Hello,

We run writing demonstrations in museums and shops. We need a seven-axis robot arm for calligraphy: it stands on a table, holds a felt marker and writes in front of visitors. We would take 150 a year. Works cost should stay below 14,000 euros each.

The writing field is flat on the same table, 300 mm wide and 200 mm deep, with its near edge 500 mm from the centre of the arm's base. The pen stands upright and moves at up to 250 mm/s. Strokes must repeat within 0.1 mm. Markers have barrels of 18 to 22 mm and are pressed down with up to 10 N. The marker must be taken and released on command, and must not fall if the power fails.

Some customers will remove the pen holder and use the arm for light handling, so it must carry 5 kg at its tool face, which is to be ISO 9409-1-50-4-M6. Two people lift the arm onto its table: 40 kg at most, pen holder included.

Our tables have four M10 threads on a 165 mm circle, and two 8 mm dowels on the same circle, opposite each other and midway between threads. Our cabinet gives 48 V at up to 20 A, 24 V, CAN, two separate stop lines and a battery-backed release line. Usual work should take about 400 W.

People stand close by. With the power off no joint may sink, yet staff must be able to free a trapped hand by moving one joint. No cable may show between the base and the pen holder. Splashes and dust happen: IP54.

The maker is a machine builder with turning, milling, grinding, sheet metal, welding and printing of its own. Foundries, moulders, forges, extruders, laser cutters, platers and board assemblers are within reach.

Kind regards

# The design

**What a pen at arm's length asks**

1. **Reach.** The far corners of the field lie √(700² + 150²) = 716 mm from the base axis. With an upright pen the wrist centre is 176 + 218 = 394 mm above the paper, 64 mm above a shoulder at 330 mm. Shoulder to wrist is then 719 mm. Two links of 360 mm would be almost straight there, and a radial stroke at 250 mm/s would need about 670°/s at the elbow. I take 380 + 420 = 800 mm. The elbow then stays bent by 52° and needs 81°/s. At the near edge it bends 102°, inside its ±110°.

2. **Load cases.** The worst is the arm held level. The payload gives J2 5 × 9.81 × 0.976 = 48 N·m. With the links, and the gripper left on as reserve, I estimate 140 N·m. At J4 the payload gives 29 N·m and the total is about 66 N·m. J3 sees the same when the elbow is bent square. J5 and J6 see about 14 N·m. J1 and J7 mainly accelerate and overcome friction.

**Seven joints without a visible wire**

3. **Axes that meet.** Roll and pitch alternate, and meet at shoulder, elbow and wrist. Joints set side by side are simpler castings, but offset the links and complicate the calculation of the elbow's position. So each pitch joint is two interleaved halves, one holding the drive and the other screwed to its output.

4. **Strain wave gears.** A planetary gear with 3 arcminutes of backlash at J1 lets the nib stray sideways by 0.00087 × 716 = 0.6 mm, six times the allowance. Strain wave sets avoid that backlash and leave a hollow centre.

5. **Three drive sizes for seven joints.** I count 65% of motor torque times ratio, or the gear's rating if lower.

| Joints | Set | Motor | Rated / peak | Speed |
|---|---|---|---|---|
| J1, J2 | 32, 160:1 | 76 × 18, 1.5 N·m | 156 / 333 N·m | 90°/s |
| J3, J4 | 25, 100:1 | 70 × 18, 1.25 N·m | 67 / 157 N·m | 120°/s |
| J5–J7 | 17, 100:1 | 50 × 14, 0.42 N·m | 24 / 54 N·m | 180°/s |

   At 120:1, J2 would have 0.65 × 1.5 × 120 = 117 N·m, too little. An 85 mm motor doesn't fit: with the same walls its housing would be 99 mm across, and the mounting screws leave 95 mm between them. The field needs no more speed than 160:1 allows.

6. **A cartridge for each joint.** Motor, gear, crossed roller bearing, brake, two encoders and board are built and tested on the bench, then lowered into the link. At J1 the bearing's tilting load is roughly 2 × 140 / 0.065 = 4.3 kN, to be held against its supplier's static rating.

7. **Torque through the hub.** At J2's peak, 333 / 0.020 = 16.7 kN must pass by friction at the 40 mm screw circle. Seven M5 screws at about 10 kN each would need a coefficient of 0.24. Diamond-coated shims on both hub faces provide it, with about 0.45 against 0.15 for bare metal.

8. **Wires through the middle.** Wires would chafe on a rotor at up to 3,000 rpm, so a tube turning with the output shields them. Its bore is 13 mm at J1–J4 and 8.4 mm at J5–J7, for a 5.5 mm bundle, or 2.3 mm at J7. Twelve single wires and a twisted CAN pair run from board to board, held on both sides of each joint. Four wires share the 48 V current, at most 5 A each.

**Links light enough for two people**

9. **Castings where shapes branch.** Six links are sand cast in A356 and milled. The shoulder milled from solid would start as a block of about 155 × 123 × 118 mm and 6 kg. Pressure die casting would need six costly tools for 150 sets a year. Sand patterns suit that volume and the cost aim. They ask for draft, cored necks and walls of about 6 mm.

10. **Turned pieces where shapes are round.** Column and forearm tube are 6061. Under 140 N·m the column's ring seat sees about 1.7 MPa, holes aside. Under 66 N·m the forearm's 94 mm bore and grooved outside give 2.5 MPa. Stiffness and screw room set these sizes. The foot is C45, because its mass loads no joint.

11. **Roll joints held by pins.** At J1 eight 6 mm pull dowels carry the link's load on its flange: 2 × 140 / (8 × 0.050) = 700 N each from the moment and 333 / (8 × 0.050) = 830 N from peak torque, together 1.1 kN or 38 MPa in shear. M4 screws hold the parts together. Aluminium rings mark these joints.

12. **Covers and seals.** Six covers are printed in PA12, which needs no tools. Foam gaskets close them. Each turning seam has a foam ring squeezed from 1.5 to 1 mm, and O-rings seal the cartridges.

**A grip that survives a power cut**

13. **Parallel fingers.** Fingers on single pivots would tilt about 1.8° between 18 and 22 mm barrels, lifting one end of a 34 mm pad by 1.1 mm. Two links per finger keep the jaws parallel. An air gripper would need a hose through seven joints.

14. **Screw drive.** A NEMA 17 stepper turns an M4 screw in a bronze block. At 200 N each finger squeezes with 100 × 12.05 / 41.9 = 29 N. The thread's lead angle is 3.6°, its friction angle nearly 10°, so it holds without current. Each jaw has a floor behind the marker for the 10 N of writing force.

**Stopping, and freeing a hand**

15. Every joint's rotor has a spring brake: 1.3 × 160 = 208 N·m at J1 and J2, 130 at J3 and J4, 32 at J5–J7. Opening either stop line cuts brake current and motor drive in hardware. The release line can free one chosen joint without enabling its motor. People stand close by, and J2's peak torque can press with 333 / 0.976 = 341 N at the tool face at full stretch, and with 333 / 0.512 = 650 N over the field's near edge. When the arm comes down its weight adds to both, at full stretch up to 140 / 0.976 = 143 N. Each drive board needs a second processor that trips the same cut-off when position, speed or torque passes its limit; the contact force must then be measured.

**How the pieces are made**

- Sand cast, then milled: shoulder, upper arm root, elbow, forearm root, wrist link, wrist head.
- Turned and drilled: foot, column, forearm tube, rings, flanges, coupling, housings, hubs, clamp rings, ring nuts, brake plates and wire guides. Rotor shafts and nuts are also ground.
- Cable tubes: sawn, hardened, ground.
- Milled: palm from a turned blank, links, fingers, block, stop plate, heat sinks.
- Printed in PA12: covers, jaws, cable clamps.
- Laser cut: gaskets, seam seals, pads, light window.
- Bought: gear sets, motors, bearings, brakes, encoders, seals, stepper, connectors and standard screws. Boards go to an assembler.

**From the table upward**

1. Build and test the seven cartridges.
2. Clamp the base cable in the foot, plug it into J1, and screw the column on from below. Bolt the foot to the table.
3. Add flange, link and cartridge in turn, threading each harness as it comes.
4. Fit tool flange, tool plug, coupling and gripper.
5. Close the covers and insert the marker.

For service, three screws open each cover. J1's cable connection needs the foot off the table.

**Check against the brief**

- Writing field: met; upright-pen reach is about 456 to 797 mm.
- Pen speed: met at the far corner, 81°/s of 120°/s at J4.
- Repeatability 0.1 mm: to be tested, once the finger pivots are changed. One step of the 20-bit output encoder is 0.006 mm at 1 m. The doubt lies in the gripper. In 13 mm slots, links 12.8 mm thick would have 0.1 mm of side play at each end and let a finger slide 0.2 mm each way, unless friction under the grip load held it. So the links are 12.98 mm thick. They and their slots stay unpainted, and are greased, because bare aluminium can seize on bare aluminium. That leaves 0.01 + 0.01 = 0.02 mm each way, or 0.035 mm at the worst of the tolerances. The pins also have 0.03 mm of play in the links. With the nib 171 and 129 mm beyond them, the pins alone would let it tilt aside by 0.03 / 12.98 × (171 + 129) = 0.7 mm each way. The slots hold about 18 mm of each link at best, so they still allow 0.02 / 18 × (171 + 129) = 0.3 mm, and friction under the grip load is no sure stop. The pivots need preloaded bearings or pins without play, which aren't in the model yet.
- Markers 18 to 22 mm: met; at 18 mm the drive block still clears the screw's seal by 0.2 mm.
- Taking and releasing: met; the jaws open by 60 mm.
- Writing force: met by the jaw floor; 5 N on each jaw bend its 3 mm of PA12 with 5 × 7.8 / (8 × 3² / 6) = 3 MPa, of about 45.
- Marker held without power: to be tested; the screw doesn't run back.
- 5 kg: to be tested; estimated at 140 of 156 N·m at J2. J3 and J4 reach 66 of 67 N·m with the gripper on, about 59 without it. That lets the payload's centre lie (67 - 59) / 49 = 0.16 m beyond the tool face. Weigh the links first.
- Mass 40 kg: 35 kg estimated, to be weighed.
- Table interface: met; four M10 screws and, midway between them, two 8 mm dowel holes lie on the 165 mm circle. The buyer has yet to confirm that the threads are 14 mm deep and the dowels stand out by less than 6 mm.
- Tool face: met. Screws, recess, pin hole and the outer 63 mm register follow the standard; on a plain face, tools that centre on the register would find no seat. It stands 6 mm high, so the palm's mouth reaches 6 mm past the tool face, to the face behind the register. The coupling's rim ends 0.2 mm short of that face and backs the palm's O-ring. Register and recess stay unpainted, because paint would take them out of tolerance.
- Supply: 48 V met; 400 W to be tested. J1, J2 and J4 at full rating would take all 20 A, so the controller must share it. CAN, stop and release lines are wired. Whether the cabinet gives 2 A at 24 V, 1.2 A on one stop line and 0.5 A on the release line, and holds a braking resistor, must be asked.
- People standing close by: missed. The second processors have still to be designed: their circuit, the signals that they read apart from the first, and the limits of position, speed and torque at which they cut off.
- No sinking: met; the brakes hold 208 N·m against 140 at J2, 130 against 66 at J3 and J4, 32 against 14 at J5 and J6.
- Manual release: to be tested. A freed joint that bears weight, J2 above all, must be supported by hand, or it sinks onto the trapped one. Its controller brakes it again if it runs away; the drop until then must be measured and kept too small to crush.
- Hidden cables: met; all wires run inside the links, and the tool plug lies under the coupling.
- IP54: to be tested, above all at the cover screws, which stand inside the gaskets and need sealing washers under their heads, not drawn so far.
- Cost: not costed; quotes and shop hours must be added up against the 14,000 euros before release. Sand castings, printed covers and three shared drive sizes serve it.

Still open: arm travel is limited only by the controller, with no hard stops. Beside visitors that will do only once the second processors watch it.

Weak spots I accept: Roll flanges and links are reamed together and must stay pairs. The forearm joint is bonded, and the tool socket is pressed into J7's hub, so neither is a quick repair.

**Not yet an arm to stand beside**

The model that follows still lacks the second processors, finger pivots without play and seals at the cover screws. They hold up its release, as do the contact force, the drop and the other tests still open above.

design.py (build123d, millimetres) builds the pieces and their assembly, and ends with product, the parts list, where each made piece names the folder of its shop programs. Its other words: bodies: what moves as one, the first standing still; joins: how the copies of a body hold; joints: a tree, each at 0 in the pose drawn; stops: copies that meet at the end of a range; loops: pins that close a linkage; couples: gears, screws, belts and cables; order: each copy with the way it comes from, and how far; show: about six seconds of the product at work; stands: false if it is held, hung or bolted down; mounted: what a wall, door or bench holds; carries: the load of its use; yearly: how many are made in a year; spec: the ratings, loads, sizes and flows of such a product; drives: what moves each axis; tools: tool points with their payload; harnesses: wires and cables with their ends, holds and runs, cut to length; tolerances: datums, sizes and fits that matter, by piece. Part 1 of 4:

FILE: design.py
"""Seven-axis collaborative arm with a two-finger gripper that holds a marker."""

import math
from bisect import bisect
from collections import defaultdict
from dataclasses import dataclass, replace
from functools import cache
from itertools import accumulate

from build123d import *


# ---------------------------------------------------------------- axes

SHOULDER_HEIGHT, UPPER_ARM, FOREARM, TOOL_FACE = 330, 380, 420, 176
POSE = (-37, 10, 31, 62, 104, -59, 78)  # how far each link is turned on the one before
HOME = (0, 0, 0, 0, 180, 0, 90)  # the same at the controller's zero
TRAVEL = (170, 110, 170, 110, 170, 110, 180)  # each way from that zero, limited by the controller
CLOCKED = (0, -90, -90, -90, -90, -90, 135)  # how far each drive is turned in its link, so that its plugs have room
MARK_D, MARK_DEPTH, MARK_AWAY, MARK_ANGLE = 2, 0.8, 4, 90  # two dimples face each other across each seam at the zero

FIT, SLIP = 0.02, 0.05  # a side, off a pilot or a bonded seat, and off a wide spigot
CENTRING = 0.005  # a side, off the pilots that centre a strain wave mesh
PRESS = 0.01  # on the diameter, under a bearing ring or round a dowel
COAXIAL, NIP_BAND = 0.025, 0.02  # the zone that holds a pilot's or bearing seat's axis; plus or minus, on the two faces that set the nip
LEAD = 0.4  # lead-in chamfer
ROLL_GAP = 1  # between two links that roll on each other
SEAM_SEAL_T = 1.5  # a foam ring in each joint's seam, squeezed to 1
PITCH = {1.6: 0.35, 2.5: 0.45, 3: 0.5, 4: 0.7, 5: 0.8, 6: 1, 10: 1.5}
CLEAR = {1.6: 1.8, 2.5: 2.9, 3: 3.4, 4: 4.5, 5: 5.5, 6: 6.6, 10: 11}
CAP_HEAD = {1.6: 3, 2.5: 4.5, 3: 5.5, 4: 7, 5: 8.5, 6: 10, 10: 16}  # ISO 4762
HEX_KEY = {1.6: 1.5, 2.5: 2, 3: 2.5, 4: 3, 5: 4, 6: 5, 10: 8}
SUNK_HEAD = 2.24  # ISO 10642, in thread diameters
SCREW_SUNK = 0.3  # below a curved face
# Cap screws are 12.9 and sunk screws 10.9. All go in with medium threadlocker, which also seals the through threads.

# ---------------------------------------------------------------- drives
# Each joint is a cartridge along z, output up, with the circular spline's rear face at z = 0

FLANGE_T, REGISTER = 6, 2  # motor housing: its flange, and its pilots for circular spline and brake plate
BALL_W, TUBE_SEAL_W = 4, 3  # ball bearings; lip seal inside the rotor shaft
END_SHIM, END_PLAY = 0.8, 0.03  # behind the rear bearing
SHAFT_TIP, GENERATOR_TOP, TUBE_LEAD = 9, 12, 0.3
CLAMP_T, RECESS_H, PILOT_H, WEB_FILLET = 4, 5, 2.5, 2.286  # before the output bearing: clamp ring, the hub's face and pilot, the link's web
NUT_H, NUT_PITCH, NUT_PIN, NUT_RELIEF = 4.5, 0.75, 2.5, (1.5, 0.6)  # ring nut on the output hub
NIP, SHIM_T = 0.2, 0.15  # the output bearing stands out of its housing by NIP; friction shims on both faces of the hub
DOWEL_L, DOWEL_IN = 12, 7  # dowels that clock one fixed part on the next
SPLINE_DOWEL_PLAY = 0.2  # pilots alone centre both splines, and their clamped faces carry the peak torque; the dowels clock them and catch a slip in a crash
BRAKE_L, BRAKE_DISC, BRAKE_SINK = 11.5, 3, 3
PILLAR_H, PILLAR_AF, PILLAR_STUD, READER_T, READER_D, SPACER_H = 12, 5, 3, 1.2, 41, 3
BOARD_D, BOARD_T, BOARD_BORE, BOARD_PCD, BOARD_HOLE, BOARD_TURN = 70, 1.6, 15, 62.8, 2.7, 45
PILLAR_ANGLES, MOTOR_LEAD_ANGLE, BRAKE_LEAD_ANGLE = (-45, -165, -285), -225, -90
HEADER_R, HEADER_ANGLE = 15, -67.5  # the reader's pin header
BUS_PLUG, BUS_PEGS, BUS_PEG_D = (19.5, -3.5), (15, 0.2), 1.7  # on the board, left and right; both mouths face +y
TIE_AT, TIE_PITCH, TIE_SLOT = (3, 17), 6, (3.2, 1.6)  # two slots in the board take a cable tie
PHASE_PITCH, PHASE_HOLE, LEAD_HOLE = 4.8, 1.6, 10
SINK_SHELF = ((-18.5, -21, -1), (-12, -27.5, -2), (20, -27.5), (20, -21))  # on the board, behind the six transistors and the shunts
SINK_R, SINK_W, SINK_ANGLES, SINK_SCREW_SUNK = 32, 7, (115, 89), 2.9  # the heat sink's leg stands on the brake plate, beside the brake
THERMAL_PAD_T, THERMAL_GAP = 1, 0.8
GUIDE_BORE, GUIDE_FLARE, GUIDE_PROUD, GUIDE_SPOUT, GUIDE_PLAY = 7.2, 3, 0.8, 4, 0.2  # wire guide in the boards of J5 to J7
O_RING_CORD, O_RING_AT, O_RING_GROOVE = 1.5, -11, (2, 1.15)
MOUNT_ANGLES = tuple(22.5 + 45 * k for k in range(8))


@dataclass(frozen=True)
class Motor:
    """A frameless motor with the shaft, brake and encoder that go with it."""

    frame: int  # motors of one frame share shaft, bearings, brake and encoder
    od: float
    stack: float
    ends: float  # end windings
    gap_d: float
    bore: float
    rim: float  # bare end face of the stack
    overhang: float  # of the rotor, at each end of the stack
    wall: float  # of the housing, before the end windings
    nose: float  # how far the housing reaches toward the gear, round the input seal
    seal: tuple  # input seal: outside, width
    plate: float  # the brake plate's thickness
    torque: float
    amps: float
    journal: float
    bearing: str
    bearing_od: float
    hollow: float
    tail: float
    flats: float
    tip_screw: float
    tip_screws: int
    case: float
    plate_pcd: float
    tube: float
    way: float  # the tube's bore
    passage: float  # the hole in the next link
    tube_bearing: str
    tube_bearing_od: float
    tube_seal_od: float
    brake_d: float
    brake_bore: float
    brake_pcd: float
    brake_torque: float
    lead_r: float
    grams: tuple  # stator, rotor, brake

    seal_low = property(lambda m: m.nose - m.seal[1])
    front_bearing = property(lambda m: m.seal_low - 1 - BALL_W)
    boss_r = property(lambda m: m.bearing_od / 2 + 2)  # round the seal and that bearing
    winding_r = property(lambda m: m.od / 2 - m.rim + 0.5)
    stack_top = property(lambda m: -m.wall - 0.5 - m.ends)
    stack_low = property(lambda m: m.stack_top - m.stack)
    rotor_top = property(lambda m: m.stack_top + m.overhang)
    rotor_low = property(lambda m: m.stack_low - m.overhang)
    plate_front = property(lambda m: m.stack_low - m.ends - 0.5)
    case_end = property(lambda m: m.plate_front - REGISTER)
    plate_back = property(lambda m: m.plate_front - m.plate)
    rear_bearing = property(lambda m: m.plate_back + 2.5)
    tail_top = property(lambda m: m.plate_back + 0.5)  # inside the plate, so that the brake disc floats
    brake_back = property(lambda m: m.plate_back - BRAKE_L)
    shaft_end = property(lambda m: m.brake_back + 3.5)
    board_front = property(lambda m: m.plate_back - PILLAR_H - READER_T - SPACER_H)
    board_back = property(lambda m: m.board_front - BOARD_T)
    heat_sink = property(lambda m: m.frame > 50)  # at rated current its board loses 5 to 7 W, the small frame's 2


MOTOR_70 = Motor(frame=70, od=70, stack=18, ends=5, gap_d=51, bore=40, rim=2, overhang=2, wall=3, nose=6, seal=(37, 4), plate=4,
                 torque=1.25, amps=8.2, journal=30, bearing="6706", bearing_od=37,
                 hollow=19, tail=26, flats=24, tip_screw=2.5, tip_screws=6, case=85, plate_pcd=77.5,
                 tube=15, way=13, passage=15, tube_bearing="6702", tube_bearing_od=21, tube_seal_od=21,
                 brake_d=56, brake_bore=38, brake_pcd=48, brake_torque=1.3, lead_r=31, grams=(273, 112, 160))
MOTOR_76 = replace(MOTOR_70, od=76, gap_d=54, torque=1.5, amps=9.8, case=90, plate_pcd=83, grams=(330, 150, 160))
MOTOR_50 = Motor(frame=50, od=50, stack=14, ends=4, gap_d=35, bore=26, rim=1.6, overhang=1, wall=4.5, nose=REGISTER, seal=(26, 3), plate=5.5,
                 torque=0.42, amps=4.4, journal=20, bearing="6704", bearing_od=27,
                 hollow=13, tail=18, flats=17, tip_screw=1.6, tip_screws=6, case=71, plate_pcd=62,
                 tube=10, way=8.4, passage=10, tube_bearing="6700", tube_bearing_od=15, tube_seal_od=14,
                 brake_d=40, brake_bore=28, brake_pcd=34, brake_torque=0.32, lead_r=22.5, grams=(113, 49, 70))


@dataclass(frozen=True)
class Gear:
    """A strain wave cup set on a crossed roller bearing."""

    size: int
    ratio: int
    motor: Motor
    rating: tuple  # the set's rated torque; the joint's rated and peak torque and speed
    od: float
    width: float
    pcd: float
    screw: float
    screws: int
    screw_l: float
    case_pcd: float  # of the screws that hold the cartridge together
    register: float
    spigot: tuple  # of the circular spline, toward the cup: diameter, height
    teeth_d: float
    cam_w: float  # width of the wave generator's cam and flexible bearing
    room: float  # the bore that the flexing cup and its grease need
    cup: float  # length to the flexspline's boss face
    boss: float
    boss_t: float
    boss_bore: float
    hub_pcd: float
    hub_screw: float
    hub_screws: int
    hub_screw_l: float
    dowel_l: float
    web: float  # of the link on the hub
    link_pcd: float
    link_screw: float
    link_screw_l: float
    race_z: float
    race_bore: float
    race_od: float
    race_w: float
    roller: float
    seal: tuple  # output seal: bore, outside
    seam_seal: tuple  # bore, outside
    barrel: float
    flange: float
    mount_pcd: float
    mount_screw: float
    mount_screw_l: float
    clamp_pcd: float
    clamp_screw: float
    clamp_screws: int
    grams: tuple  # circular spline, flexspline, wave generator, outer ring, inner ring, shim

    teeth_top = property(lambda g: g.width + g.spigot[1])
    out = property(lambda g: g.race_z + g.race_w)
    rim = property(lambda g: g.out - NIP)
    hub_back = property(lambda g: g.cup + SHIM_T)
    floor = property(lambda g: g.out + RECESS_H)
    top = property(lambda g: g.floor + g.web)
    hub_front = property(lambda g: g.floor - SHIM_T)
    pinned = property(lambda g: g.case_pcd > g.od)  # the screws pass outside the circular spline, which is clamped and doweled
    stepped = property(lambda g: g.barrel < g.od)  # the link's screws pass through the circular spline


# A joint's rated torque is that of its gear, or 65% of motor torque times ratio if that is less. Speeding up draws on the peak torque.
# The arm held level with the gripper and 5 kg asks about 140 N m of J2, so size 32 is the high-torque set.
GEAR_32 = Gear(size=32, ratio=160, motor=MOTOR_76, rating=(178, 156, 333, 90), od=110, width=14, pcd=100, screw=5, screws=12, screw_l=30, case_pcd=100,
               register=88, spigot=(90, 3), teeth_d=81.3, cam_w=11.8, room=86, seam_seal=(111, 116),
               cup=37.8, boss=52, boss_t=6.8, boss_bore=26, hub_pcd=40, hub_screw=5, hub_screws=8, hub_screw_l=16, dowel_l=32,
               web=10, link_pcd=40, link_screw=5, link_screw_l=16, race_z=40, race_bore=50, race_od=80, race_w=13, roller=4.9, seal=(60, 70), barrel=91,
               flange=110, mount_pcd=100, mount_screw=5, mount_screw_l=35, clamp_pcd=84.5, clamp_screw=2.5, clamp_screws=16, grams=(445, 178, 267, 157, 113, 1.1))
GEAR_25 = Gear(size=25, ratio=100, motor=MOTOR_70, rating=(67, 67, 157, 120), od=85, width=10, pcd=75, screw=4, screws=8, screw_l=45, case_pcd=75,
               register=68, spigot=(67, 3), teeth_d=63.5, cam_w=9, room=66, seam_seal=(98, 103),
               cup=31.8, boss=40, boss_t=5.3, boss_bore=20, hub_pcd=30, hub_screw=4, hub_screws=8, hub_screw_l=12, dowel_l=26,
               web=8, link_pcd=30, link_screw=4, link_screw_l=12, race_z=34, race_bore=40, race_od=65, race_w=10, roller=3.8, seal=(50, 58), barrel=85,
               flange=97, mount_pcd=91.5, mount_screw=3, mount_screw_l=12, clamp_pcd=75, clamp_screw=3, clamp_screws=16, grams=(210, 84, 126, 93, 67, 0.7))
GEAR_17 = Gear(size=17, ratio=100, motor=MOTOR_50, rating=(24, 24, 54, 180), od=60, width=6.5, pcd=54, screw=3, screws=8, screw_l=40, case_pcd=63.5,
               register=48, spigot=(48, 2.5), teeth_d=43.2, cam_w=6.2, room=46, seam_seal=(89, 95),
               cup=27.9, boss=27.2, boss_t=3.6, boss_bore=13, hub_pcd=19, hub_screw=3, hub_screws=6, hub_screw_l=10, dowel_l=16,
               web=7, link_pcd=22, link_screw=4, link_screw_l=12, race_z=30, race_bore=30, race_od=55, race_w=10, roller=3.8, seal=(40, 47), barrel=72,
               flange=85, mount_pcd=79, mount_screw=3, mount_screw_l=12, clamp_pcd=63.5, clamp_screw=3, clamp_screws=8, grams=(75, 30, 45, 72, 48, 0.4))
GEARS = (GEAR_32, GEAR_32, GEAR_25, GEAR_25, GEAR_17, GEAR_17, GEAR_17)

# ---------------------------------------------------------------- round links

RING_W, RING_T, RING_SCREW, RING_HOLE = 12, 3.3, 4, 9.3  # silver rings; the screws pass them and seat in the link
FOOT_D, FOOT_T, FOOT_PCD, FOOT_SCREW, FOOT_SINK, FOOT_DOWEL = 192, 12, 165, 10, 6, 8
FOOT_SCREW_L = 20  # leaves 1.4 diameters of thread in the table
COLLAR_D, COLLAR_H, FOOT_ROOM, FOOT_FLOOR, FOOT_SPIGOT = 124, 38, 82, 8, 3
COLUMN_D, COLUMN_BORE, COLUMN_PCD, COLUMN_SCREW, COLUMN_SINK, LEDGE = 116, 88, 99, 6, 10, 12
INLET_ANGLE, INLET_Z, INLET_D, CABLE_D = 160, 25, 13, 9
EARTH_AT, SCREEN_AT, COLUMN_DOWEL_AT = (10, -22), (22, 10), 40
WEEP_D = 2.5  # drains the well round the gear of J1
RELIEF_R, RELIEF, RELIEF_PITCH, RELIEF_BORE = 32, (10, 26, INLET_Z - FOOT_FLOOR), 17, CABLE_D - 0.5  # cable clamp in the foot
J1_SEAM, J3_SEAM, J5_SEAM, J7_SEAM = 234, 188, 256, 90  # from the table, shoulder, elbow and wrist
J1_RING, J3_RING, J5_RING, J7_RING = 117.5, 109.5, 105, 95
J1_SEAT, J3_SEAT, J5_SEAT, RIM_T, RIM_H = 100, 97, 90, 14.5, 14  # roll flanges
SHEAR_PIN, PULL_THREAD = 6, (4, 6)  # pull dowels between the rings' screws carry torque and moment, and are drawn by their thread
J1_AT = J1_SEAM - GEAR_32.floor
J3_AT = J3_SEAM - 4
J5_AT = J5_SEAM - GEAR_17.floor
HEAD_END, HEAD_NOSE = 112, 85  # inside the tool flange
J7_AT = HEAD_END + FLANGE_T
FOREARM_D, FOREARM_SEAMS, SEAM_GROOVE, SEAM_EDGE = 102, (135, 228), (0.5, 0.4), 0.2
SOCKET_FROM, SOCKET_D, SOCKET_RING, SOCKET_BORE = 78, 112, 114, 94
SOCKET_TO = SOCKET_FROM + 3 * RING_W
TOOL_D, TOOL_NECK, TOOL_STEP, TOOL_ROOM = 96, 90, 128, 80
ISO_PCD, ISO_RECESS, ISO_SCREW, ISO_PIN = 50, 31.5, 6, 6  # ISO 9409-1-50-4-M6
ISO_REGISTER = (63, 6)  # its outer register: diameter, height
M8_THREAD, M8_PITCH, M8_ENTERS, M8_BODY, M8_COLLAR = 8, 1, 4.5, 10, (12, 1)  # tool connector, IEC 61076-2-104 M8, screw-locked
M8_SEAT, M8_SOCKET_L, M8_SHELL, M8_NUT_L, M8_PLUG_L = 5, 9, 20, 8, 9.5
M8_AT = GEAR_17.floor + PILOT_H  # the socket's collar lies on the hub of J7

# ---------------------------------------------------------------- cast links
# A cast link comes along x to its pitch axis y at x = 0. Its ear and cover lie toward -y, the other link's ear toward +y.
# A row is (x, outer side, widest line, inner side, half width, fullness).

WALL, COVER_WALL, COVER_GAP, COVER_SEAT, COVER_BOSS, COVER_SCREW = 6, 2.5, 0.3, 3, 8.8, 3
COVER_RIM = 0.8  # the shallow covers end in an upright land, not in a feather edge
OPENING, DECK_T, SADDLE_R, WINDOW_D, BUNDLE_D, CAN_PAIR_D, TOOL_BUNDLE_D = 73, 7, 60, 15, 5.5, 1.7, 2.3
CLIP_W, CLIP_T, CLIP_REACH, CLIP_AWAY = 6, 1, 7, 24  # P-clip on the deck, and its distance from the window
GASKET_W, GASKET_T, GASKET_GROOVE, GASKET_PLAY, GASKET_LIP = 2.5, 2, 1.35, 0.1, 1


@dataclass(frozen=True)
class Link:
    gear: Gear
    holds: bool  # it holds the cartridge; otherwise it is screwed to the output hub
    drive_y: float  # the cartridge's z = 0
    seam: float
    saddle: tuple  # clearance for the other link's swing: x of its vertex, slope of its flanks
    deck: float  # the cover's seat
    cover_end: float
    cover_pcd: float
    window: float  # where the wires pass the deck
    skin: tuple
    room: tuple
    saddle_wall: float = WALL


def round_row(x, d):
    return (x, -d / 2, 0, d / 2, d / 2, 2)


UPPER_D, HEAD_D, HEAD_NECK, HEAD_BLEND, CAP_TOP, CAP_EDGE = 108, 98, 92, 5, 60, 8
SHOULDER = Link(GEAR_32, True, drive_y=-8, seam=0, saddle=(-63, 10), deck=-55, cover_end=-64, cover_pcd=80.4, window=-50,
                skin=(round_row(J1_SEAM - SHOULDER_HEIGHT, COLUMN_D), round_row(-80, COLUMN_D), (-60, -66, -3, 55, 58, 2.4), (-32, -76, -8, 42, 58, 3.4), (0, -78, -10, 32, 59, 4)),
                room=(round_row(-130, 95), round_row(-80, 95), (-62, -48, -4, 46, 46, 2.2), (-42, -48, -16, 30, 38, 2.8), (-22, -47, -24, 14, 26, 3.2)))
UPPER_ROOT = Link(GEAR_32, False, drive_y=8, seam=-1, saddle=(-64, 20), deck=-60, cover_end=-82, cover_pcd=66, window=-60,
                  skin=(round_row(ROLL_GAP - J3_SEAM, UPPER_D), round_row(-148, UPPER_D), (-122, -55, -7, 40, 51, 2), (-92, -62, -22, 10, 45, 2.3),
                        (-64, -70, -20, 6, 46, 2.8), (-30, -73, -13, 10, 56, 3.5), (0, -73, -10, 14, 59, 3.8)),
                  room=(round_row(-225, 80), round_row(-142, 80), (-122, -45, -6, 33, 41, 2), (-92, -47, -22, 2, 37, 2.2), (-64, -47, -27, -8, 34, 2.8), (-36, -46, -27, -9, 22, 3)))
ELBOW = Link(GEAR_25, True, drive_y=-2, seam=2, saddle=(-58, 20), deck=-49, cover_end=-72, cover_pcd=80.4, window=-50,
             skin=(round_row(J3_SEAM - UPPER_ARM, UPPER_D), round_row(-134, UPPER_D), (-112, -56, -8, 40, 51, 2), (-86, -62, -26, 10, 44, 2.2),
                   (-60, -69, -26, 8, 45, 2.9), (-30, -73, -14, 14, 51, 3.9), (0, -74, -10, 18, 53, 4.4)),
             room=(round_row(-225, 92), round_row(-138, 92), (-112, -48, -8, 31, 44, 2), (-86, -47, -24, 2, 36, 2.2), (-60, -42, -24, -5, 34, 2.8), (-22, -41, -24, -6, 26, 3)))
FORE_ROOT = Link(GEAR_25, False, drive_y=2, seam=-3, saddle=(-58.5, 10), deck=-55, cover_end=-70, cover_pcd=62, window=-56,
                 skin=(round_row(-SOCKET_FROM, 104), (-66, -60, -1, 51, 52, 2.2), (-52, -66, -4, 46, 52, 2.7), (-28, -68, -10, 32, 52, 3.5), (0, -68, -12, 22, 53, 3.8)),
                 room=(round_row(-150, 78), round_row(-84, 78), (-60, -44, -8, 34, 36, 2.4), (-34, -44, -20, 10, 22, 3)))
WRIST = Link(GEAR_17, False, drive_y=-2, seam=-21, saddle=(-53.5, 20), deck=-54, cover_end=-68, cover_pcd=52, window=-50,
             skin=(round_row(J5_SEAM - FOREARM, FOREARM_D), round_row(-118, FOREARM_D), (-96, -52, -6, 41, 49, 2), (-72, -59, -20, 17, 45, 2.3),
                   (-50, -65, -30, -8, 43, 2.6), (-25, -66, -28, -10, 47, 2.9), (0, -66, -26, -8, 49, 2.9)),
             room=(round_row(-200, 85), round_row(-122, 85), (-96, -45, -6, 32, 42, 2), (-72, -45, -20, 6, 37, 2.2), (-52, -45, -32, -19, 30, 2.6), (-26, -45, -35, -24, 18, 3)))
HEAD = Link(GEAR_17, True, drive_y=2, seam=20, saddle=(-53, 12), deck=-50, cover_end=-HEAD_D / 2 - 6, cover_pcd=82, window=-38, saddle_wall=4.5,
            skin=(), room=(round_row(-145, 66), round_row(-100, 66), round_row(-84, 79), round_row(-50, 79), (-22, -38, -14, 14, 22, 2.6)))
LIGHT_L, LIGHT_W, LIGHT_T, LIGHT_ANGLE = 50, 8, 2, 90  # pale window in the wrist cap
SIGHT_D, SIGHT_Y = 12, -7.5  # dark plug in the shoulder's side
PORT_D, PORT_ANGLES = 5, (82, 98)  # dark plugs in the wrist ring, with no passage behind them

# ---------------------------------------------------------------- gripper, along z from the tool face; the fingers open along x

COUPLING_D, COUPLING_T, COUPLING_SPIGOT, COUPLING_BORE = 82, 8, 4, 14
COUPLING_RIM = (0.5, 0.2)  # it reaches round the register, this far off its side and off the face behind it
COUPLING_DISH, COUPLING_WEB, CHANNEL = 66, 5.5, (26, 9, 3)  # room for the motor's back, and for the wires under it
PALM_CORD, PALM_GLAND = 1, 1.4  # an O-ring in the chamfer of the palm's mouth closes it on the face behind the register
PALM_SCREWS = (22.5, 97.5, 202.5, 292.5)  # one is out of step, so that the palm goes on one way only
PALM_NECK, PALM_D, PALM_CROWN, PALM_FLATS = 88, 94, 56, 54
PALM_Z = (12, 22, 43, 60)  # end of the neck, start and end of the belly, crown
PALM_ROOM, PALM_ROOM_R, PALM_DECK, PALM_FLOOR = (79.4, 49), 17, 31, 35
STEPPER_W, STEPPER_L, STEPPER_PILOT, STEPPER_HOLES, LEAD_SCREW = 42, 25, 22, 31, 4  # NEMA 17
PILOT_ROOM, SCREW_SEAL = 2.2, (8, 2)  # in the deck: the motor's pilot, then a lip seal on the lead screw's plain neck
LINK_L, LINK_W, LINK_T, LINK_SLOT, PIN_D, PIN_PLAY = 42, 10, 12.98, 13, 5, 0.03
SLIDE_BAND = 0.0075  # plus or minus, on the links' thickness and on their slots
LINK_LEAN, LINK_SWING = 4, 44  # inward when shut; from there to fully open
DRIVE_PIVOT, GUIDE_PIVOT = (22, 47), (36, 41)
TOE_L, TOE_D, TOE_NECK = 13, 7, 4.4  # the driving link's short arm
BLOCK, BLOCK_CORE = (23.92, 17, 14.5), 10
BLOCK_WAY, BLOCK_WAY_R = (24, 26), 4.2  # guides the block, so that a push on one finger leaves the lead screw straight
FINGER_W, FINGER_FORK, FINGER_FACE, FINGER_TIP = 28, 96, 13.5, 137
STOP_PLATE, STOP_SCREWS = (20, 48, 4), 38  # ends the block's way when the fingers are open
JAW_Z, JAW_GAP, JAW_SCREWS = 97, 6, (108, 126)
VEE_ANGLE, VEE_FLOOR, PAD, PAD_AT, PAD_SQUEEZE = 120, 10.8, (34, 6, 1.5), 1.3, 0.15
FINGER = ((FINGER_FACE, 83, -3), (28, 77, -6), (38.5, 77, -5), (38.5, 89, -5), (23, 101, -8), (19, FINGER_TIP, -2), (FINGER_FACE, FINGER_TIP, -0.5))
MARKER_D, MARKER_L, MARKER_Z = 20, 118, 100
GRIP_BOARD = ((18.5, -22.5, -1), (27, -22.5, -3), (36, -11, -6), (36, 11, -6), (27, 22.5, -3), (18.5, 22.5, -1))
GRIP_BOARD_HOLES, GRIP_BOARD_X = ((22.5, -18.5), (22.5, 18.5)), 3  # its holes, and where its origin lies in the palm


def polar(r, angle):
    return r * math.cos(math.radians(angle)), r * math.sin(math.radians(angle))


LINK_END = polar(LINK_L, 90 + LINK_LEAN)
TOE_END = polar(TOE_L, 180 + LINK_SWING / 2)
BLOCK_Z, BLOCK_TRAVEL = DRIVE_PIVOT[1] + TOE_END[1], round(-2 * TOE_END[1], 1)
BLOCK_TOP = PALM_Z[-1] - BLOCK_TRAVEL - BLOCK_Z

FLIP = Rot(180, 0, 0)
UPRIGHT = Rot(90, 0, 0)  # a plate drawn in xy, stood up in xz
ARRIVING = Rot(0, -90, 0)  # a cast link that comes up z to its pitch axis
LEAVING = ARRIVING * Rot(0, 0, 180)  # one that goes on from it
ON_Z = (Align.CENTER, Align.CENTER, Align.MIN)

# ---------------------------------------------------------------- sketches and hole features


def outline(*corners):
    """A face in xy through (x, y) or (x, y, edge): a chamfer, or a radius if edge is negative."""
    points, bends = [Vector(*c[:2]) for c in corners], []
    for k, corner in enumerate(corners):
        at, edge = points[k], corner[2] if len(corner) > 2 else 0
        back, on = (points[k - 1] - at).normalized(), (points[(k + 1) % len(points)] - at).normalized()
        if edge >= 0:
            bends.append([at + back * edge, at + on * edge] if edge else [at])
            continue
        half = math.acos(back.dot(on)) / 2
        reach = -edge / math.tan(half)
        bends.append([at + back * reach, at + (back + on).normalized() * (edge - edge / math.sin(half)), at + on * reach])
    edges = []
    for bend, following in zip(bends, bends[1:] + bends[:1]):
        if len(bend) > 1:
            edges.append(Edge.make_line(*bend) if len(bend) == 2 else Edge.make_three_point_arc(*bend))
        if (following[0] - bend[-1]).length > 1e-6:
            edges.append(Edge.make_line(bend[-1], following[0]))
    return Face(Wire(edges))


def half_section(*corners):
    """The same through (r, z), to revolve about z."""
    return Plane.XZ * outline(*corners)


def band(bore, outside, low, high, edge=0):
    return half_section((bore / 2, low, edge), (outside / 2, low, edge), (outside / 2, high, edge), (bore / 2, high, edge))


def spaced(count, first=0):
    return [first + 360 * k / count for k in range(count)]


def on_circle(pcd, angles, z, up=True):
    return [Pos(*polar(pcd / 2, a), z) * (Pos() if up else FLIP) for a in angles]


def radial(d, angles, z):
    return [Rot(0, 0, a) * Pos(d / 2, 0, z) * Rot(0, 90, 0) for a in angles]


def within(frame, places):
    return [frame * place for place in places]


@dataclass(eq=False)
class Holes:
    """Like holes. Each place is a mouth, with z pointing out of it."""

    at: list
    d: float
    depth: float
    kind: str = "drill"  # or "tap", "ream"
    blind: bool = False
    counterbore: tuple = ()
    countersink: float = 0

    pitch = property(lambda h: PITCH.get(h.d, 0))
    drill = property(lambda h: round({"drill": h.d, "tap": h.d - h.pitch, "ream": round(h.d, 1) - (0.1 if h.blind else 0.2)}[h.kind], 2))
    run_out = property(lambda h: {"drill": 0, "tap": 2 * h.pitch, "ream": 1}[h.kind])
    finish_depth = property(lambda h: h.depth if h.blind else h.depth + h.run_out + 0.3)
    drill_depth = property(lambda h: h.finish_depth + h.run_out)
    tip_depth = property(lambda h: h.drill_depth + 0.3 * h.drill)

    def section(self):
        r = self.d / 2
        mouth = [(r, 0)]
        if self.counterbore:
            mouth = [(self.counterbore[0] / 2, 0), (self.counterbore[0] / 2, -self.counterbore[1]), (r, -self.counterbore[1])]
        if self.countersink:
            mouth = [(self.countersink / 2, 0), (r, r - self.countersink / 2)]
        floor = [(0, -self.depth)]
        if self.blind:
            floor = [(self.drill / 2, -self.depth), (self.drill / 2, -self.drill_depth)] * (self.kind != "drill") + [(0, -self.tip_depth)]
        return half_section((0, 0.05), (mouth[0][0] + (0.05 if self.countersink else 0), 0.05), *mouth[1:], (r, -self.depth), *floor)


def bored_for(screw, depth):
    return (CAP_HEAD[screw] + (0.5 if screw < 5 else 1), depth)


def dowel_seats(places, d):
    return Holes(places, d - PRESS, DOWEL_IN, "ream", blind=True)


def zero_marks(places):
    return Holes(places, MARK_D, MARK_DEPTH, blind=True)


def cut_holes(groups):
    """Takes the holes out of the part that is being built."""
    for holes in groups:
        cutter = Solid.revolve(holes.section(), 360, Axis.Z)
        with Locations(*holes.at):
            add(cutter, mode=Mode.SUBTRACT)


def spun(place, *corners):
    return place * Solid.revolve(half_section(*corners), 360, Axis.Z)


# ---------------------------------------------------------------- lofts


def section(x, y0, widest, y1, half, fullness):
    """The outline across x. It leans in from z = 0 by the pattern's draft."""
    turns = [k * math.pi / 400 for k in range(401)]
    fine = [Vector(x, widest + ((y1 if math.cos(t) > 0 else y0) - widest) * abs(math.cos(t)) ** (2 / fullness), half * math.sin(t)) for t in turns]
    run = [0, *accumulate((b - a).length for a, b in zip(fine, fine[1:]))]
    spots = [(bisect(run, s := run[-1] * k / 14) - 1, s) for k in range(1, 14)]
    points = [fine[0], *(fine[i] + (fine[i + 1] - fine[i]) * ((s - run[i]) / (run[i + 1] - run[i])) for i, s in spots), fine[-1]]
    lean, step = math.tan(math.radians(1.5)), run[-1] / 14
    return Wire([Edge.make_spline([Vector(x, p.Y, side * round(p.Z, 9)) for p in points], [Vector(0, -lean, way * side) * step for way in (1, -1)],
                                  parameters=list(range(15)), scale=False) for side in (1, -1)])


def even(rows, count):
    """Rows at even steps, closer at the round end, on curves that pass through the given ones and never overshoot them."""
    steps = [math.hypot(b[0] - a[0], max(abs(v - u) for u, v in zip(a[1:5], b[1:5]))) for a, b in zip(rows, rows[1:])]
    rates = [[(v - u) / h for u, v in zip(a, b)] for a, b, h in zip(rows, rows[1:], steps)]
    slopes = [rates[0], *([2 * p * q / (p + q) if p * q > 0 else 0 for p, q in zip(a, b)] for a, b in zip(rates, rates[1:])), rates[-1]]
    for i in (0, 0.25, 0.6, 1, 1.5, *range(2, count)):
        s, k = i * sum(steps) / (count - 1), 0
        while k < len(steps) - 1 and s > steps[k]:
            s, k = s - steps[k], k + 1
        t, h = s / steps[k], steps[k]
        yield [(1 + 2 * t) * (1 - t) ** 2 * a + t * (1 - t) ** 2 * h * p + t * t * (3 - 2 * t) * b + t * t * (t - 1) * h * q
               for a, b, p, q in zip(rows[k], rows[k + 1], slopes[k], slopes[k + 1])]


@cache
def lofted(rows, ear=False):
    """A smooth solid through the rows; an ear closes it round the pitch axis."""
    if ear:
        _, y0, widest, y1, r, n = rows[-1]
        rows += tuple((r * math.sqrt(1 - f * f), widest + (y0 - widest) * f ** (2 / n), widest, widest + (y1 - widest) * f ** (2 / n), r * f, n)
                      for f in (0.99, 0.97, 0.93, 0.87, 0.8, 0.7, 0.6, 0.5, 0.4, 0.3, 0.2, 0.1))
    return Solid.make_loft([section(*row) for row in even(rows, 26 if ear else 18)])


# ---------------------------------------------------------------- made pieces of a drive


def spline_angles(g):
    return spaced(g.screws, 15 if g.stepped else 0)


def cartridge_angles(g):
    """The screws that hold a cartridge together."""
    return spline_angles(g)[1::3] if g.stepped else spline_angles(g)


def mount_angles(g):
    return [a for a in spline_angles(g) if a not in cartridge_angles(g)] if g.stepped else MOUNT_ANGLES


def mount_head(g):
    return g.width + FLANGE_T if g.stepped else 0


def cartridge_head(g):
    return mount_head(g) if g.stepped else g.screw_l - 2 * g.screw


def plate_places(m, z):
    return on_circle(m.plate_pcd, [a + 30 for a in PILLAR_ANGLES], z, up=False)


def tip_places(m, z):
    return on_circle((m.journal + m.tube_seal_od) / 2, spaced(m.tip_screws), z)


def clock_places(g, z):
    """The dowel between a cartridge and the link that holds it."""
    return on_circle(g.mount_pcd, [0], z)


def spline_dowel_places(g, z):
    return on_circle(g.pcd, spaced(2, 22.5), z)


def motor_housing_holes(g):
    return [Holes(on_circle(g.mount_pcd, mount_angles(g), 0), CLEAR[g.mount_screw], FLANGE_T), Holes(clock_places(g, 0), g.mount_screw + 0.02, FLANGE_T, "ream"),
            Holes(on_circle(g.case_pcd, cartridge_angles(g), 0), g.screw, FLANGE_T if g.stepped else 2 * g.screw + 1.2, "tap", blind=not g.stepped),
            Holes(plate_places(g.motor, g.motor.case_end), 3, 9, "tap", blind=True), *[dowel_seats(spline_dowel_places(g, 0), g.screw)] * g.pinned]


@cache
def make_motor_housing(g):
    """The large frames' input seal sits in a nose, inside the wave generator's cam. The small cam is solid, so there seal and bearing lie further back."""
    m = g.motor
    seat, seal, case, stator, pilot = m.bearing_od / 2, m.seal[0] / 2, m.case / 2 - FIT, m.od / 2 + FIT, g.register / 2 - CENTRING
    nose = [(m.boss_r, m.nose, LEAD), (m.boss_r, REGISTER)] if m.nose > REGISTER else []
    boss = [(m.boss_r, -m.wall), (m.boss_r, m.front_bearing)] if m.front_bearing < -m.wall else []
    groove_w, groove_depth = O_RING_GROOVE
    with BuildPart() as housing:
        revolve(half_section((seal, m.nose, LEAD), *nose, (pilot, REGISTER, 0.3), (pilot, 0),
                             (g.flange / 2, 0, LEAD), (g.flange / 2, -FLANGE_T, LEAD), (case, -FLANGE_T), (case, m.case_end, 0.8),
                             (stator, m.case_end, 0.3), (stator, m.stack_top), (m.winding_r, m.stack_top), (m.winding_r, -m.wall), *boss,
                             (seat, m.front_bearing, LEAD), (seat, m.front_bearing + BALL_W), (seat - 1.1, m.front_bearing + BALL_W),
                             (seat - 1.1, m.seal_low), (seal, m.seal_low)), Axis.Z)
        revolve(band(m.case - 2 * groove_depth, m.case, O_RING_AT - groove_w / 2, O_RING_AT + groove_w / 2), Axis.Z, mode=Mode.SUBTRACT)
        cut_holes(motor_housing_holes(g))
    return housing.part


def rotor_shaft_holes(m):
    return [Holes(tip_places(m, SHAFT_TIP), m.tip_screw, 6, "tap", blind=True)]


@cache
def make_rotor_shaft(m):
    """Its bore takes the cable tube's lip seal in front and the tube's bearing behind."""
    journal, seat, tail_top, steady = (m.journal + PRESS) / 2, m.bore / 2 - FIT, m.tail_top, (m.tube_bearing_od - PRESS) / 2
    with BuildPart() as shaft:
        revolve(half_section((m.tube_seal_od / 2, SHAFT_TIP, 0.2), (journal, SHAFT_TIP, LEAD), (journal, m.front_bearing), (journal + 1.1, m.front_bearing),
                             (journal + 1.1, m.front_bearing - 1), (seat + 1.5, m.front_bearing - 1), (seat + 1.5, m.rotor_top), (seat, m.rotor_top),
                             (seat, m.rotor_low, LEAD), (journal + 1.1, m.rotor_low), (journal + 1.1, m.rear_bearing + BALL_W), (journal, m.rear_bearing + BALL_W),
                             (journal, tail_top, LEAD), (m.tail / 2 - FIT, tail_top), (m.tail / 2 - FIT, m.shaft_end, 0.3),
                             (steady, m.shaft_end, 0.3), (steady, m.shaft_end + BALL_W), (m.hollow / 2, m.shaft_end + BALL_W),
                             (m.hollow / 2, SHAFT_TIP - TUBE_SEAL_W), (m.tube_seal_od / 2, SHAFT_TIP - TUBE_SEAL_W)), Axis.Z)
        with BuildSketch(Plane.XY.offset(tail_top)):  # two flats drive the brake disc
            with GridLocations(m.flats + 4, 0, 2, 1):
                Rectangle(4, m.tail)
        extrude(amount=m.shaft_end - tail_top, mode=Mode.SUBTRACT)
        cut_holes(rotor_shaft_holes(m))
    return shaft.part


def brake_plate_holes(m):
    circles = [(m.brake_pcd, PILLAR_ANGLES), (BOARD_PCD, PILLAR_ANGLES), *[(2 * SINK_R, SINK_ANGLES)] * m.heat_sink]
    return [Holes(plate_places(m, m.plate_back), CLEAR[3], m.plate),
            Holes(on_circle(2 * m.lead_r, [MOTOR_LEAD_ANGLE], m.plate_back, up=False), LEAD_HOLE, m.plate),
            Holes([place for pcd, angles in circles for place in on_circle(pcd, angles, m.plate_back, up=False)], 2.5, m.plate, "tap")]


@cache
def make_brake_plate(m):
    """Carries the rear bearing; its back is the brake's friction face."""
    seat, top, pilot = m.bearing_od / 2, m.rear_bearing + BALL_W, m.od / 2 + FIT - CENTRING
    with BuildPart() as plate:
        revolve(half_section((seat, top, LEAD), (seat + 1.8, top, 0.3), (seat + 1.8, m.plate_front), (pilot, m.plate_front, 0.3), (pilot, m.case_end),
                             (m.case / 2 - 0.3, m.case_end, 0.3), (m.case / 2 - 0.3, m.plate_back, LEAD), (seat - 2.5, m.plate_back, 0.3),
                             (seat - 2.5, m.rear_bearing - END_SHIM), (seat, m.rear_bearing - END_SHIM)), Axis.Z)
        cut_holes(brake_plate_holes(m))
    return plate.part


def clamp_places(g, z):
    return on_circle(g.clamp_pcd, spaced(g.clamp_screws, 180 / g.clamp_screws), z)


def gear_housing_holes(g):
    threads = Holes(clamp_places(g, g.rim), g.clamp_screw, 7.5, "tap", blind=True)
    if g.stepped:
        return [Holes(on_circle(g.pcd, spline_angles(g), g.width + FLANGE_T), CLEAR[g.screw], FLANGE_T), threads]
    return [Holes(on_circle(g.case_pcd, spline_angles(g), g.rim), CLEAR[g.screw], g.rim - g.width, counterbore=bored_for(g.screw, g.rim - cartridge_head(g))), threads]


@cache
def make_gear_housing(g):
    room, shoulder, recess = g.room / 2, g.race_od / 2 - 2.5, g.spigot[0] / 2
    gusset = max(room - shoulder - 0.5, 0)  # under the bearing's shoulder, round the cup's corner
    outside = [(g.od / 2, g.width, LEAD), (g.od / 2, g.width + FLANGE_T, LEAD), (g.barrel / 2, g.width + FLANGE_T)] if g.stepped else [(g.barrel / 2, g.width, LEAD)]
    with BuildPart() as housing:
        revolve(half_section((room, g.teeth_top + 0.3), (recess, g.teeth_top + 0.3), (recess, g.width, 0.3), *outside,
                             (g.barrel / 2, g.rim, LEAD), (g.race_od / 2, g.rim, LEAD), (g.race_od / 2, g.race_z), (shoulder, g.race_z),
                             (shoulder, g.cup + 0.8), (room, g.cup + 0.8, gusset)), Axis.Z)
        cut_holes(gear_housing_holes(g))
    return housing.part


def clamp_ring_holes(g):
    return [Holes(clamp_places(g, g.out + CLAMP_T), CLEAR[g.clamp_screw], CLAMP_T, countersink=SUNK_HEAD * g.clamp_screw)]


@cache
def make_clamp_ring(g):
    """Clamps the output bearing's split outer ring and holds the output seal."""
    with BuildPart() as ring:
        revolve(band(g.seal[1], g.barrel, g.out, g.out + CLAMP_T, 0.2), Axis.Z)
        cut_holes(clamp_ring_holes(g))
    return ring.part


def cup_places(g, z):
    return on_circle(g.hub_pcd, spaced(g.hub_screws, 180 / g.hub_screws), z, up=False)


def hub_places(g, z):
    """The dowel, then the screws, that hold a link on the output."""
    return on_circle(g.link_pcd, spaced(g.hub_screws), z)


def output_hub_holes(g):
    dowel, *threads = hub_places(g, g.hub_front)
    return [Holes(threads, g.link_screw, g.link_screw_l + g.link_screw - g.web + 1.5, "tap", blind=True),
            Holes(cup_places(g, g.hub_back), g.hub_screw, g.hub_screw_l - g.boss_t + 1.5, "tap", blind=True),
            Holes([dowel], g.link_screw - PRESS, g.hub_front - g.hub_back, "ream")]


@cache
def make_output_hub(g):
    """It passes through the output bearing, so the link seats on its face alone. The cable tube is pressed in up to the step."""
    m = g.motor
    tube, spigot, seat, neck = m.tube / 2 - PRESS, g.boss_bore / 2 - FIT, (g.race_bore + PRESS) / 2, g.race_bore / 2
    relief_top, relief_low, root = g.out - 0.5, g.out - 0.5 - NUT_RELIEF[0], neck - NUT_RELIEF[1]
    cup_pilot, top = g.boss_bore / 2 - CENTRING, g.floor + PILOT_H
    mouth = [(m.way / 2, top, 0.3)]
    if g is GEAR_17:  # with a seat, which takes the tool socket at J7
        mouth = [(M8_BODY / 2 - PRESS, top, 0.3), (M8_BODY / 2 - PRESS, top - M8_SEAT - 0.3), (m.way / 2, top - M8_SEAT - 0.3, 0.3)]
    with BuildPart() as hub:
        revolve(half_section((tube, g.cup - PILOT_H, 0.3), (cup_pilot, g.cup - PILOT_H, 0.3), (cup_pilot, g.hub_back), (g.seal[0] / 2, g.hub_back, LEAD),
                             (g.seal[0] / 2, g.race_z, 0.2), (seat, g.race_z), (seat, relief_low), (root, relief_low), (root, relief_top), (neck, relief_top),
                             (neck, g.hub_front, 0.5), (spigot, g.hub_front), (spigot, top, 0.3), *mouth, (m.way / 2, g.out), (tube, g.out)), Axis.Z)
        cut_holes(output_hub_holes(g))
    return hub.part


def ring_nut_holes(g):
    return [Holes(on_circle((g.race_bore + g.seal[0]) / 2, spaced(4, 45), g.out + NUT_H), NUT_PIN, NUT_PIN, blind=True)]


@cache
def make_ring_nut(g):
    """Clamps the output bearing's inner ring, whatever its width. Its ground outside is the output seal's track."""
    with BuildPart() as nut:
        revolve(band(g.race_bore, g.seal[0], g.out, g.out + NUT_H, 0.3), Axis.Z)
        cut_holes(ring_nut_holes(g))
    return nut.part


@cache
def make_cable_tube(g):
    """Shields the wires from the rotor shaft, and takes the output's angle back to the encoder."""
    m = g.motor
    end = m.board_front + SPACER_H + 0.4
    with BuildPart() as tube:
        revolve(half_section((m.way / 2, end, TUBE_LEAD), (m.tube / 2, end, TUBE_LEAD), (m.tube / 2, g.out, TUBE_LEAD), (m.way / 2, g.out)), Axis.Z)
    return tube.part


def on_board(r, angle):
    """A place in the cartridge, seen on the board's component side."""
    return polar(r, BOARD_TURN - angle)


@cache
def make_drive_board():
    with BuildPart() as board:
        with BuildSketch():
            Circle(BOARD_D / 2)
            Circle(BOARD_BORE / 2, mode=Mode.SUBTRACT)
            with Locations(*[on_board(BOARD_PCD / 2, a) for a in PILLAR_ANGLES]):
                Circle(BOARD_HOLE / 2, mode=Mode.SUBTRACT)
            with Locations((0, BUS_PEGS[1])), GridLocations(2 * BUS_PLUG[0], 0, 2, 1), GridLocations(BUS_PEGS[0], 0, 2, 1):
                Circle(BUS_PEG_D / 2, mode=Mode.SUBTRACT)
            with Locations(TIE_AT), GridLocations(TIE_PITCH, 0, 2, 1):
                SlotOverall(*TIE_SLOT, rotation=90, mode=Mode.SUBTRACT)
            with Locations(on_board(MOTOR_70.lead_r, MOTOR_LEAD_ANGLE)), GridLocations(PHASE_PITCH, 0, 3, 1):
                Circle(PHASE_HOLE / 2, mode=Mode.SUBTRACT)
        extrude(amount=BOARD_T)
    return board.part


SINK_TOP = -BOARD_T - THERMAL_GAP


def sink_places(z):
    return [Pos(*on_board(SINK_R, a), z) for a in SINK_ANGLES]


def heat_sink_holes(m):
    return [Holes(sink_places(SINK_TOP), CLEAR[2.5], SINK_TOP - m.board_back + m.plate_back, counterbore=bored_for(2.5, SINK_SCREW_SUNK))]


@cache
def make_heat_sink(m):
    """Leads the bridge's heat from the board's back into the brake plate, and so into the link. It lies as the board does, and goes on with heat paste."""
    first, last = (BOARD_TURN - a for a in SINK_ANGLES)
    spine, under = Edge.make_circle(SINK_R, start_angle=first, end_angle=last), m.board_back - m.brake_back + 0.3
    with BuildPart() as sink:
        with BuildSketch(Plane.XY.offset(SINK_TOP)) as shelf:
            add(outline(*SINK_SHELF))
            SlotArc(spine, SINK_W)
            crossings = shelf.vertices().filter_by_position(Axis.Y, SINK_SHELF[2][1] - 0.01, SINK_SHELF[3][1] + 0.01)
            fillet(crossings.filter_by_position(Axis.X, 0, SINK_SHELF[2][0]), 2.5)
        extrude(amount=under - SINK_TOP)
        with BuildSketch(Plane.XY.offset(under)):  # leg
            SlotArc(spine, SINK_W)
        extrude(amount=m.board_back - m.plate_back - under)
        cut_holes(heat_sink_holes(m))
    return sink.part


@cache
def make_thermal_pad():
    with BuildPart() as pad:
        extrude(outline(*SINK_SHELF), amount=THERMAL_PAD_T, dir=(0, 0, 1))
    return pad.part


@cache
def make_wire_guide():
    """It floats between board and reader. The wires bend on its flare, and its spout runs in the cable tube and covers the turning edge."""
    neck, spout, low = BOARD_BORE / 2 - GUIDE_PLAY, MOTOR_50.way / 2 - GUIDE_PLAY / 2, 0.1 - BOARD_T - SPACER_H
    with BuildPart() as guide:
        revolve(half_section((GUIDE_BORE / 2, low - GUIDE_SPOUT, -0.3), (spout, low - GUIDE_SPOUT, 0.1), (spout, low), (neck + 1.2, low, 0.3), (neck + 1.2, -BOARD_T),
                             (neck, -BOARD_T), (neck, GUIDE_PROUD, 0.3), (GUIDE_BORE / 2, GUIDE_PROUD, -GUIDE_FLARE)), Axis.Z)
    return guide.part


@cache
def make_seam_seal(g):
    """Stuck on the link that holds the drive; the next link slides on its skin."""
    with BuildPart() as seal:
        with BuildSketch():
            Circle(g.seam_seal[1] / 2)
            Circle(g.seam_seal[0] / 2, mode=Mode.SUBTRACT)
        extrude(amount=SEAM_SEAL_T)
    return seal.part


# ---------------------------------------------------------------- bought pieces of a drive


@cache
def make_stator(m):
    inner, outer = m.gap_d / 2 + 1.3, m.od / 2 - m.rim
    top, low = m.stack_top + m.ends, m.stack_low - m.ends
    with BuildPart() as stator:
        revolve(half_section((m.gap_d / 2, m.stack_top), (inner, m.stack_top), (inner, top, 1), (outer, top, 1), (outer, m.stack_top), (m.od / 2, m.stack_top, 0.3),
                             (m.od / 2, m.stack_low), (outer, m.stack_low), (outer, low, 0.5), (inner, low, 0.5), (inner, m.stack_low), (m.gap_d / 2, m.stack_low)), Axis.Z)
        with BuildSketch(Plane.XY.offset(m.stack_low)):  # slot mouths
            with PolarLocations(m.gap_d / 2, 18):
                Rectangle(2, 1.2)
        extrude(amount=m.stack, mode=Mode.SUBTRACT)
    return stator.part


@cache
def make_rotor(m):
    outside = m.gap_d - 1.2
    with BuildPart() as rotor:
        revolve(band(m.bore, outside, m.rotor_low, m.rotor_top, 0.3), Axis.Z)
        with BuildSketch(Plane.XY.offset(m.rotor_low)):  # between the magnets
            with PolarLocations(outside / 2, 20):
                Rectangle(4, 0.5)
        extrude(amount=m.rotor_top - m.rotor_low, mode=Mode.SUBTRACT)
    return rotor.part


@cache
def make_circular_spline(g):
    bore, register, spigot = 0.501 * g.teeth_d, g.register / 2, g.spigot[0] / 2 - CENTRING
    with BuildPart() as spline:
        revolve(half_section((bore, REGISTER + 0.2), (register, REGISTER + 0.2), (register, 0, 0.3), (g.od / 2, 0, LEAD), (g.od / 2, g.width, LEAD),
                             (spigot, g.width), (spigot, g.teeth_top, 0.3), (bore, g.teeth_top)), Axis.Z)
        cut_holes([Holes(on_circle(g.pcd, spline_angles(g), g.width), CLEAR[g.screw], g.width),
                   *[Holes(spline_dowel_places(g, g.width), g.screw + SPLINE_DOWEL_PLAY, g.width)] * g.pinned])
    return spline.part

@cache
def make_flexspline(g):
    r, t, boss, low = 0.4965 * g.teeth_d, 0.012 * g.teeth_d, g.boss / 2, REGISTER + 0.5
    with BuildPart() as cup:
        revolve(half_section((g.boss_bore / 2, g.cup, 0.3), (boss, g.cup), (boss, g.cup - t / 2), (r - 4 * t, g.cup - t / 2), (r - t / 2, g.cup - 4 * t),
                             (r - t / 2, g.teeth_top + t), (r, g.teeth_top), (r, low), (r - 1.5 * t, low), (r - 1.5 * t, g.cup - 4.5 * t), (r - 4.5 * t, g.cup - 1.5 * t),
                             (boss, g.cup - 1.5 * t), (boss, g.cup - g.boss_t), (g.boss_bore / 2, g.cup - g.boss_t)), Axis.Z)
        cut_holes([Holes(cup_places(g, g.cup - g.boss_t), CLEAR[g.hub_screw], g.boss_t),
                   *[Holes(hub_places(g, g.cup)[:1], g.link_screw + SPLINE_DOWEL_PLAY, g.boss_t)] * (g.hub_pcd == g.link_pcd)])
    return cup.part


@cache
def make_friction_shim(g):
    """Triples the friction under the hub's screws, so that they carry the peak torque."""
    with BuildPart() as shim:
        with BuildSketch():
            Circle(g.race_bore / 2 - 0.5)
            Circle(g.boss_bore / 2 + LEAD, mode=Mode.SUBTRACT)
            with PolarLocations(g.hub_pcd / 2, g.hub_screws, 180 / g.hub_screws):
                Circle(CLEAR[g.hub_screw] / 2, mode=Mode.SUBTRACT)
            with PolarLocations(g.link_pcd / 2, g.hub_screws):
                Circle(CLEAR[g.link_screw] / 2, mode=Mode.SUBTRACT)
        extrude(amount=SHIM_T)
    return shim.part


@cache
def make_wave_generator(g):
    m, rim, low = g.motor, 0.475 * g.teeth_d, REGISTER + 0.5
    bore, hub, top = (m.journal + PRESS + CENTRING) / 2, m.journal / 2 + 3, low + g.cam_w
    dish = [(m.boss_r + 0.5, m.nose + 0.5), (m.boss_r + 0.5, low)] if m.nose > REGISTER else []
    with BuildPart() as generator:
        revolve(half_section((m.hollow / 2, SHAFT_TIP), (bore, SHAFT_TIP), (bore, m.nose + 0.5), *dish,
                             (rim, low, LEAD), (rim, top, LEAD), (hub, top), (hub, GENERATOR_TOP), (m.hollow / 2, GENERATOR_TOP)), Axis.Z)
        cut_holes([Holes(tip_places(m, GENERATOR_TOP), CLEAR[m.tip_screw], GENERATOR_TOP - SHAFT_TIP)])
    return generator.part


@cache
def make_outer_ring(bore, od, width, roller):
    pitch, half, mid = (bore + od) / 4, 0.7 * roller, width / 2
    with BuildPart() as ring:
        revolve(half_section((pitch + 0.25, 0), (od / 2, 0, LEAD), (od / 2, width, LEAD), (pitch + 0.25, width),
                             (pitch + 0.25, mid + half), (pitch + 0.1 + half, mid), (pitch + 0.25, mid - half)), Axis.Z)
    return ring.part


@cache
def make_inner_ring(bore, od, width, roller):
    pitch, half, mid = (bore + od) / 4, 0.7 * roller, width / 2
    with BuildPart() as ring:
        revolve(half_section((bore / 2, 0, LEAD), (pitch - 0.25, 0), (pitch - 0.25, mid - half), (pitch, mid - half), (pitch + half, mid), (pitch, mid + half),
                             (pitch - 0.25, mid + half), (pitch - 0.25, width), (bore / 2, width, LEAD)), Axis.Z)
    return ring.part


def roller_sizes(g):
    return g.race_bore, g.race_od, g.race_w, g.roller


def ball_sizes(m):
    return m.journal, m.bearing_od, BALL_W, 1.2


def tube_ball_sizes(m):
    return m.tube, m.tube_bearing_od, BALL_W, 1


@cache
def make_lip_seal(bore, od, width):
    t, lip = (od - bore) / 8, width - 1
    with BuildPart() as seal:
        revolve(half_section((od / 2, 0, 0.3), (od / 2, width, 0.3), (od / 2 - t, width), (od / 2 - t, t), (bore / 2 + 1.8 * t, t), (bore / 2 + 0.8 * t, lip),
                             (bore / 2, lip), (bore / 2, lip - 0.6), (bore / 2 + t, 0)), Axis.Z)
    return seal.part


@cache
def make_end_shim(m):
    """With it each shaft bearing has a solid shoulder, and takes the wave generator's thrust one way."""
    with BuildPart() as shim:
        revolve(band(m.bearing_od - 3, m.bearing_od - 0.6, m.rear_bearing - END_SHIM, m.rear_bearing - END_PLAY), Axis.Z)
    return shim.part


@cache
def make_o_ring(m):
    with BuildPart() as ring:
        Torus(m.case / 2 - O_RING_GROOVE[1] + O_RING_CORD / 2, O_RING_CORD / 2)
    return ring.part


@cache
def make_brake_body(m):
    cavity, armature = m.brake_pcd / 2 - 2.2, m.plate_back - BRAKE_DISC - 0.2
    with BuildPart() as body:
        revolve(half_section((cavity, m.plate_back), (m.brake_d / 2, m.plate_back), (m.brake_d / 2, m.brake_back, 0.3), (m.brake_bore / 2, m.brake_back),
                             (m.brake_bore / 2, armature - 1.2), (m.journal / 2, armature - 1.2), (m.journal / 2, armature), (cavity, armature)), Axis.Z)
        cut_holes([Holes(on_circle(m.brake_pcd, PILLAR_ANGLES, m.brake_back, up=False), CLEAR[2.5], BRAKE_L, counterbore=(4.8, BRAKE_SINK))])
    return body.part


@cache
def make_brake_disc(m):
    with BuildPart() as disc:
        with BuildSketch(Plane.XY.offset(m.plate_back - 0.1)):
            Circle(m.brake_pcd / 2 - 2.7)
            with BuildSketch(mode=Mode.SUBTRACT):
                Circle(m.tail / 2)
                Rectangle(m.flats + 0.06, m.tail + 1, mode=Mode.INTERSECT)
        extrude(amount=-BRAKE_DISC)
        chamfer(disc.faces().sort_by(Axis.Z)[-1].inner_wires()[0].edges(), 0.3)
    return disc.part


@cache
def make_motor_encoder_ring(m):
    outside = m.brake_bore / 2 - 0.6
    with BuildPart() as ring:
        revolve(half_section((m.tail / 2, m.shaft_end + 3, 0.3), (outside, m.shaft_end + 3), (outside, m.brake_back), (m.tail / 2 + 1, m.brake_back),
                             (m.tail / 2 + 1, m.shaft_end - 0.6), (m.hollow / 2, m.shaft_end - 0.6), (m.hollow / 2, m.shaft_end), (m.tail / 2, m.shaft_end)), Axis.Z)
    return ring.part


@cache
def make_output_encoder_ring(m):
    """Its collar stops on the tube's bearing, which sets the reading gap."""
    bore, collar, outside = m.tube / 2 + FIT / 2, m.tube / 2 + 0.9, m.tail / 2 + 0.5
    with BuildPart() as ring:
        revolve(half_section((bore, m.brake_back, 0.2), (outside, m.brake_back, 0.2), (outside, m.shaft_end - 1, 0.2), (collar, m.shaft_end - 1), (collar, m.shaft_end),
                             (bore, m.shaft_end, 0.2)), Axis.Z)
    return ring.part


@cache
def make_encoder_reader(m):
    top = m.plate_back - PILLAR_H
    with BuildPart() as reader:
        with BuildSketch(Plane.XY.offset(top)):
            Circle(READER_D / 2)
            with PolarLocations(BOARD_PCD / 4, 3, PILLAR_ANGLES[0]):
                SlotCenterToCenter(BOARD_PCD / 2, 6)
            with PolarLocations(BOARD_PCD / 2, 3, PILLAR_ANGLES[0]):
                Circle(BOARD_HOLE / 2, mode=Mode.SUBTRACT)
            Circle(m.hollow / 2, mode=Mode.SUBTRACT)
        extrude(amount=-READER_T)
        with BuildSketch(Plane.XY.offset(top - READER_T)):  # pin header to the drive board
            with PolarLocations(HEADER_R, 1, HEADER_ANGLE):
                Rectangle(3.4, 5.1)
        extrude(amount=-SPACER_H)
    return reader.part


@cache
def make_pillar():
    with BuildPart() as pillar:
        with BuildSketch():
            RegularPolygon(PILLAR_AF / 2, 6, major_radius=False)
        extrude(amount=PILLAR_H)
        with Locations(FLIP):
            Cylinder(2.5 / 2, PILLAR_STUD, align=ON_Z)
        cut_holes([Holes([Pos(0, 0, PILLAR_H)], 2.5, 6)])
    return pillar.part


@cache
def make_spacer():
    with BuildPart() as spacer:
        revolve(band(BOARD_HOLE, 5, 0, SPACER_H), Axis.Z)
    return spacer.part


@cache
def make_lead_sleeve(m):
    """Lines the motor leads' hole in the brake plate, up to the motor housing."""
    with BuildPart() as sleeve:
        revolve(band(LEAD_HOLE - 1.2, LEAD_HOLE + 0.1, 0, m.plate - REGISTER, 0.2), Axis.Z)
    return sleeve.part


@cache
def make_grommet(hole, bore, length, lip):
    """A rubber sleeve in a hole below z = 0, with a lip round its mouth."""
    with BuildPart() as grommet:
        revolve(half_section((bore / 2, -length), (hole / 2, -length, 0.3), (hole / 2, 0), (hole / 2 + lip, 0), (hole / 2 + lip, lip, -lip / 2), (bore / 2, lip, -lip / 2)), Axis.Z)
    return grommet.part
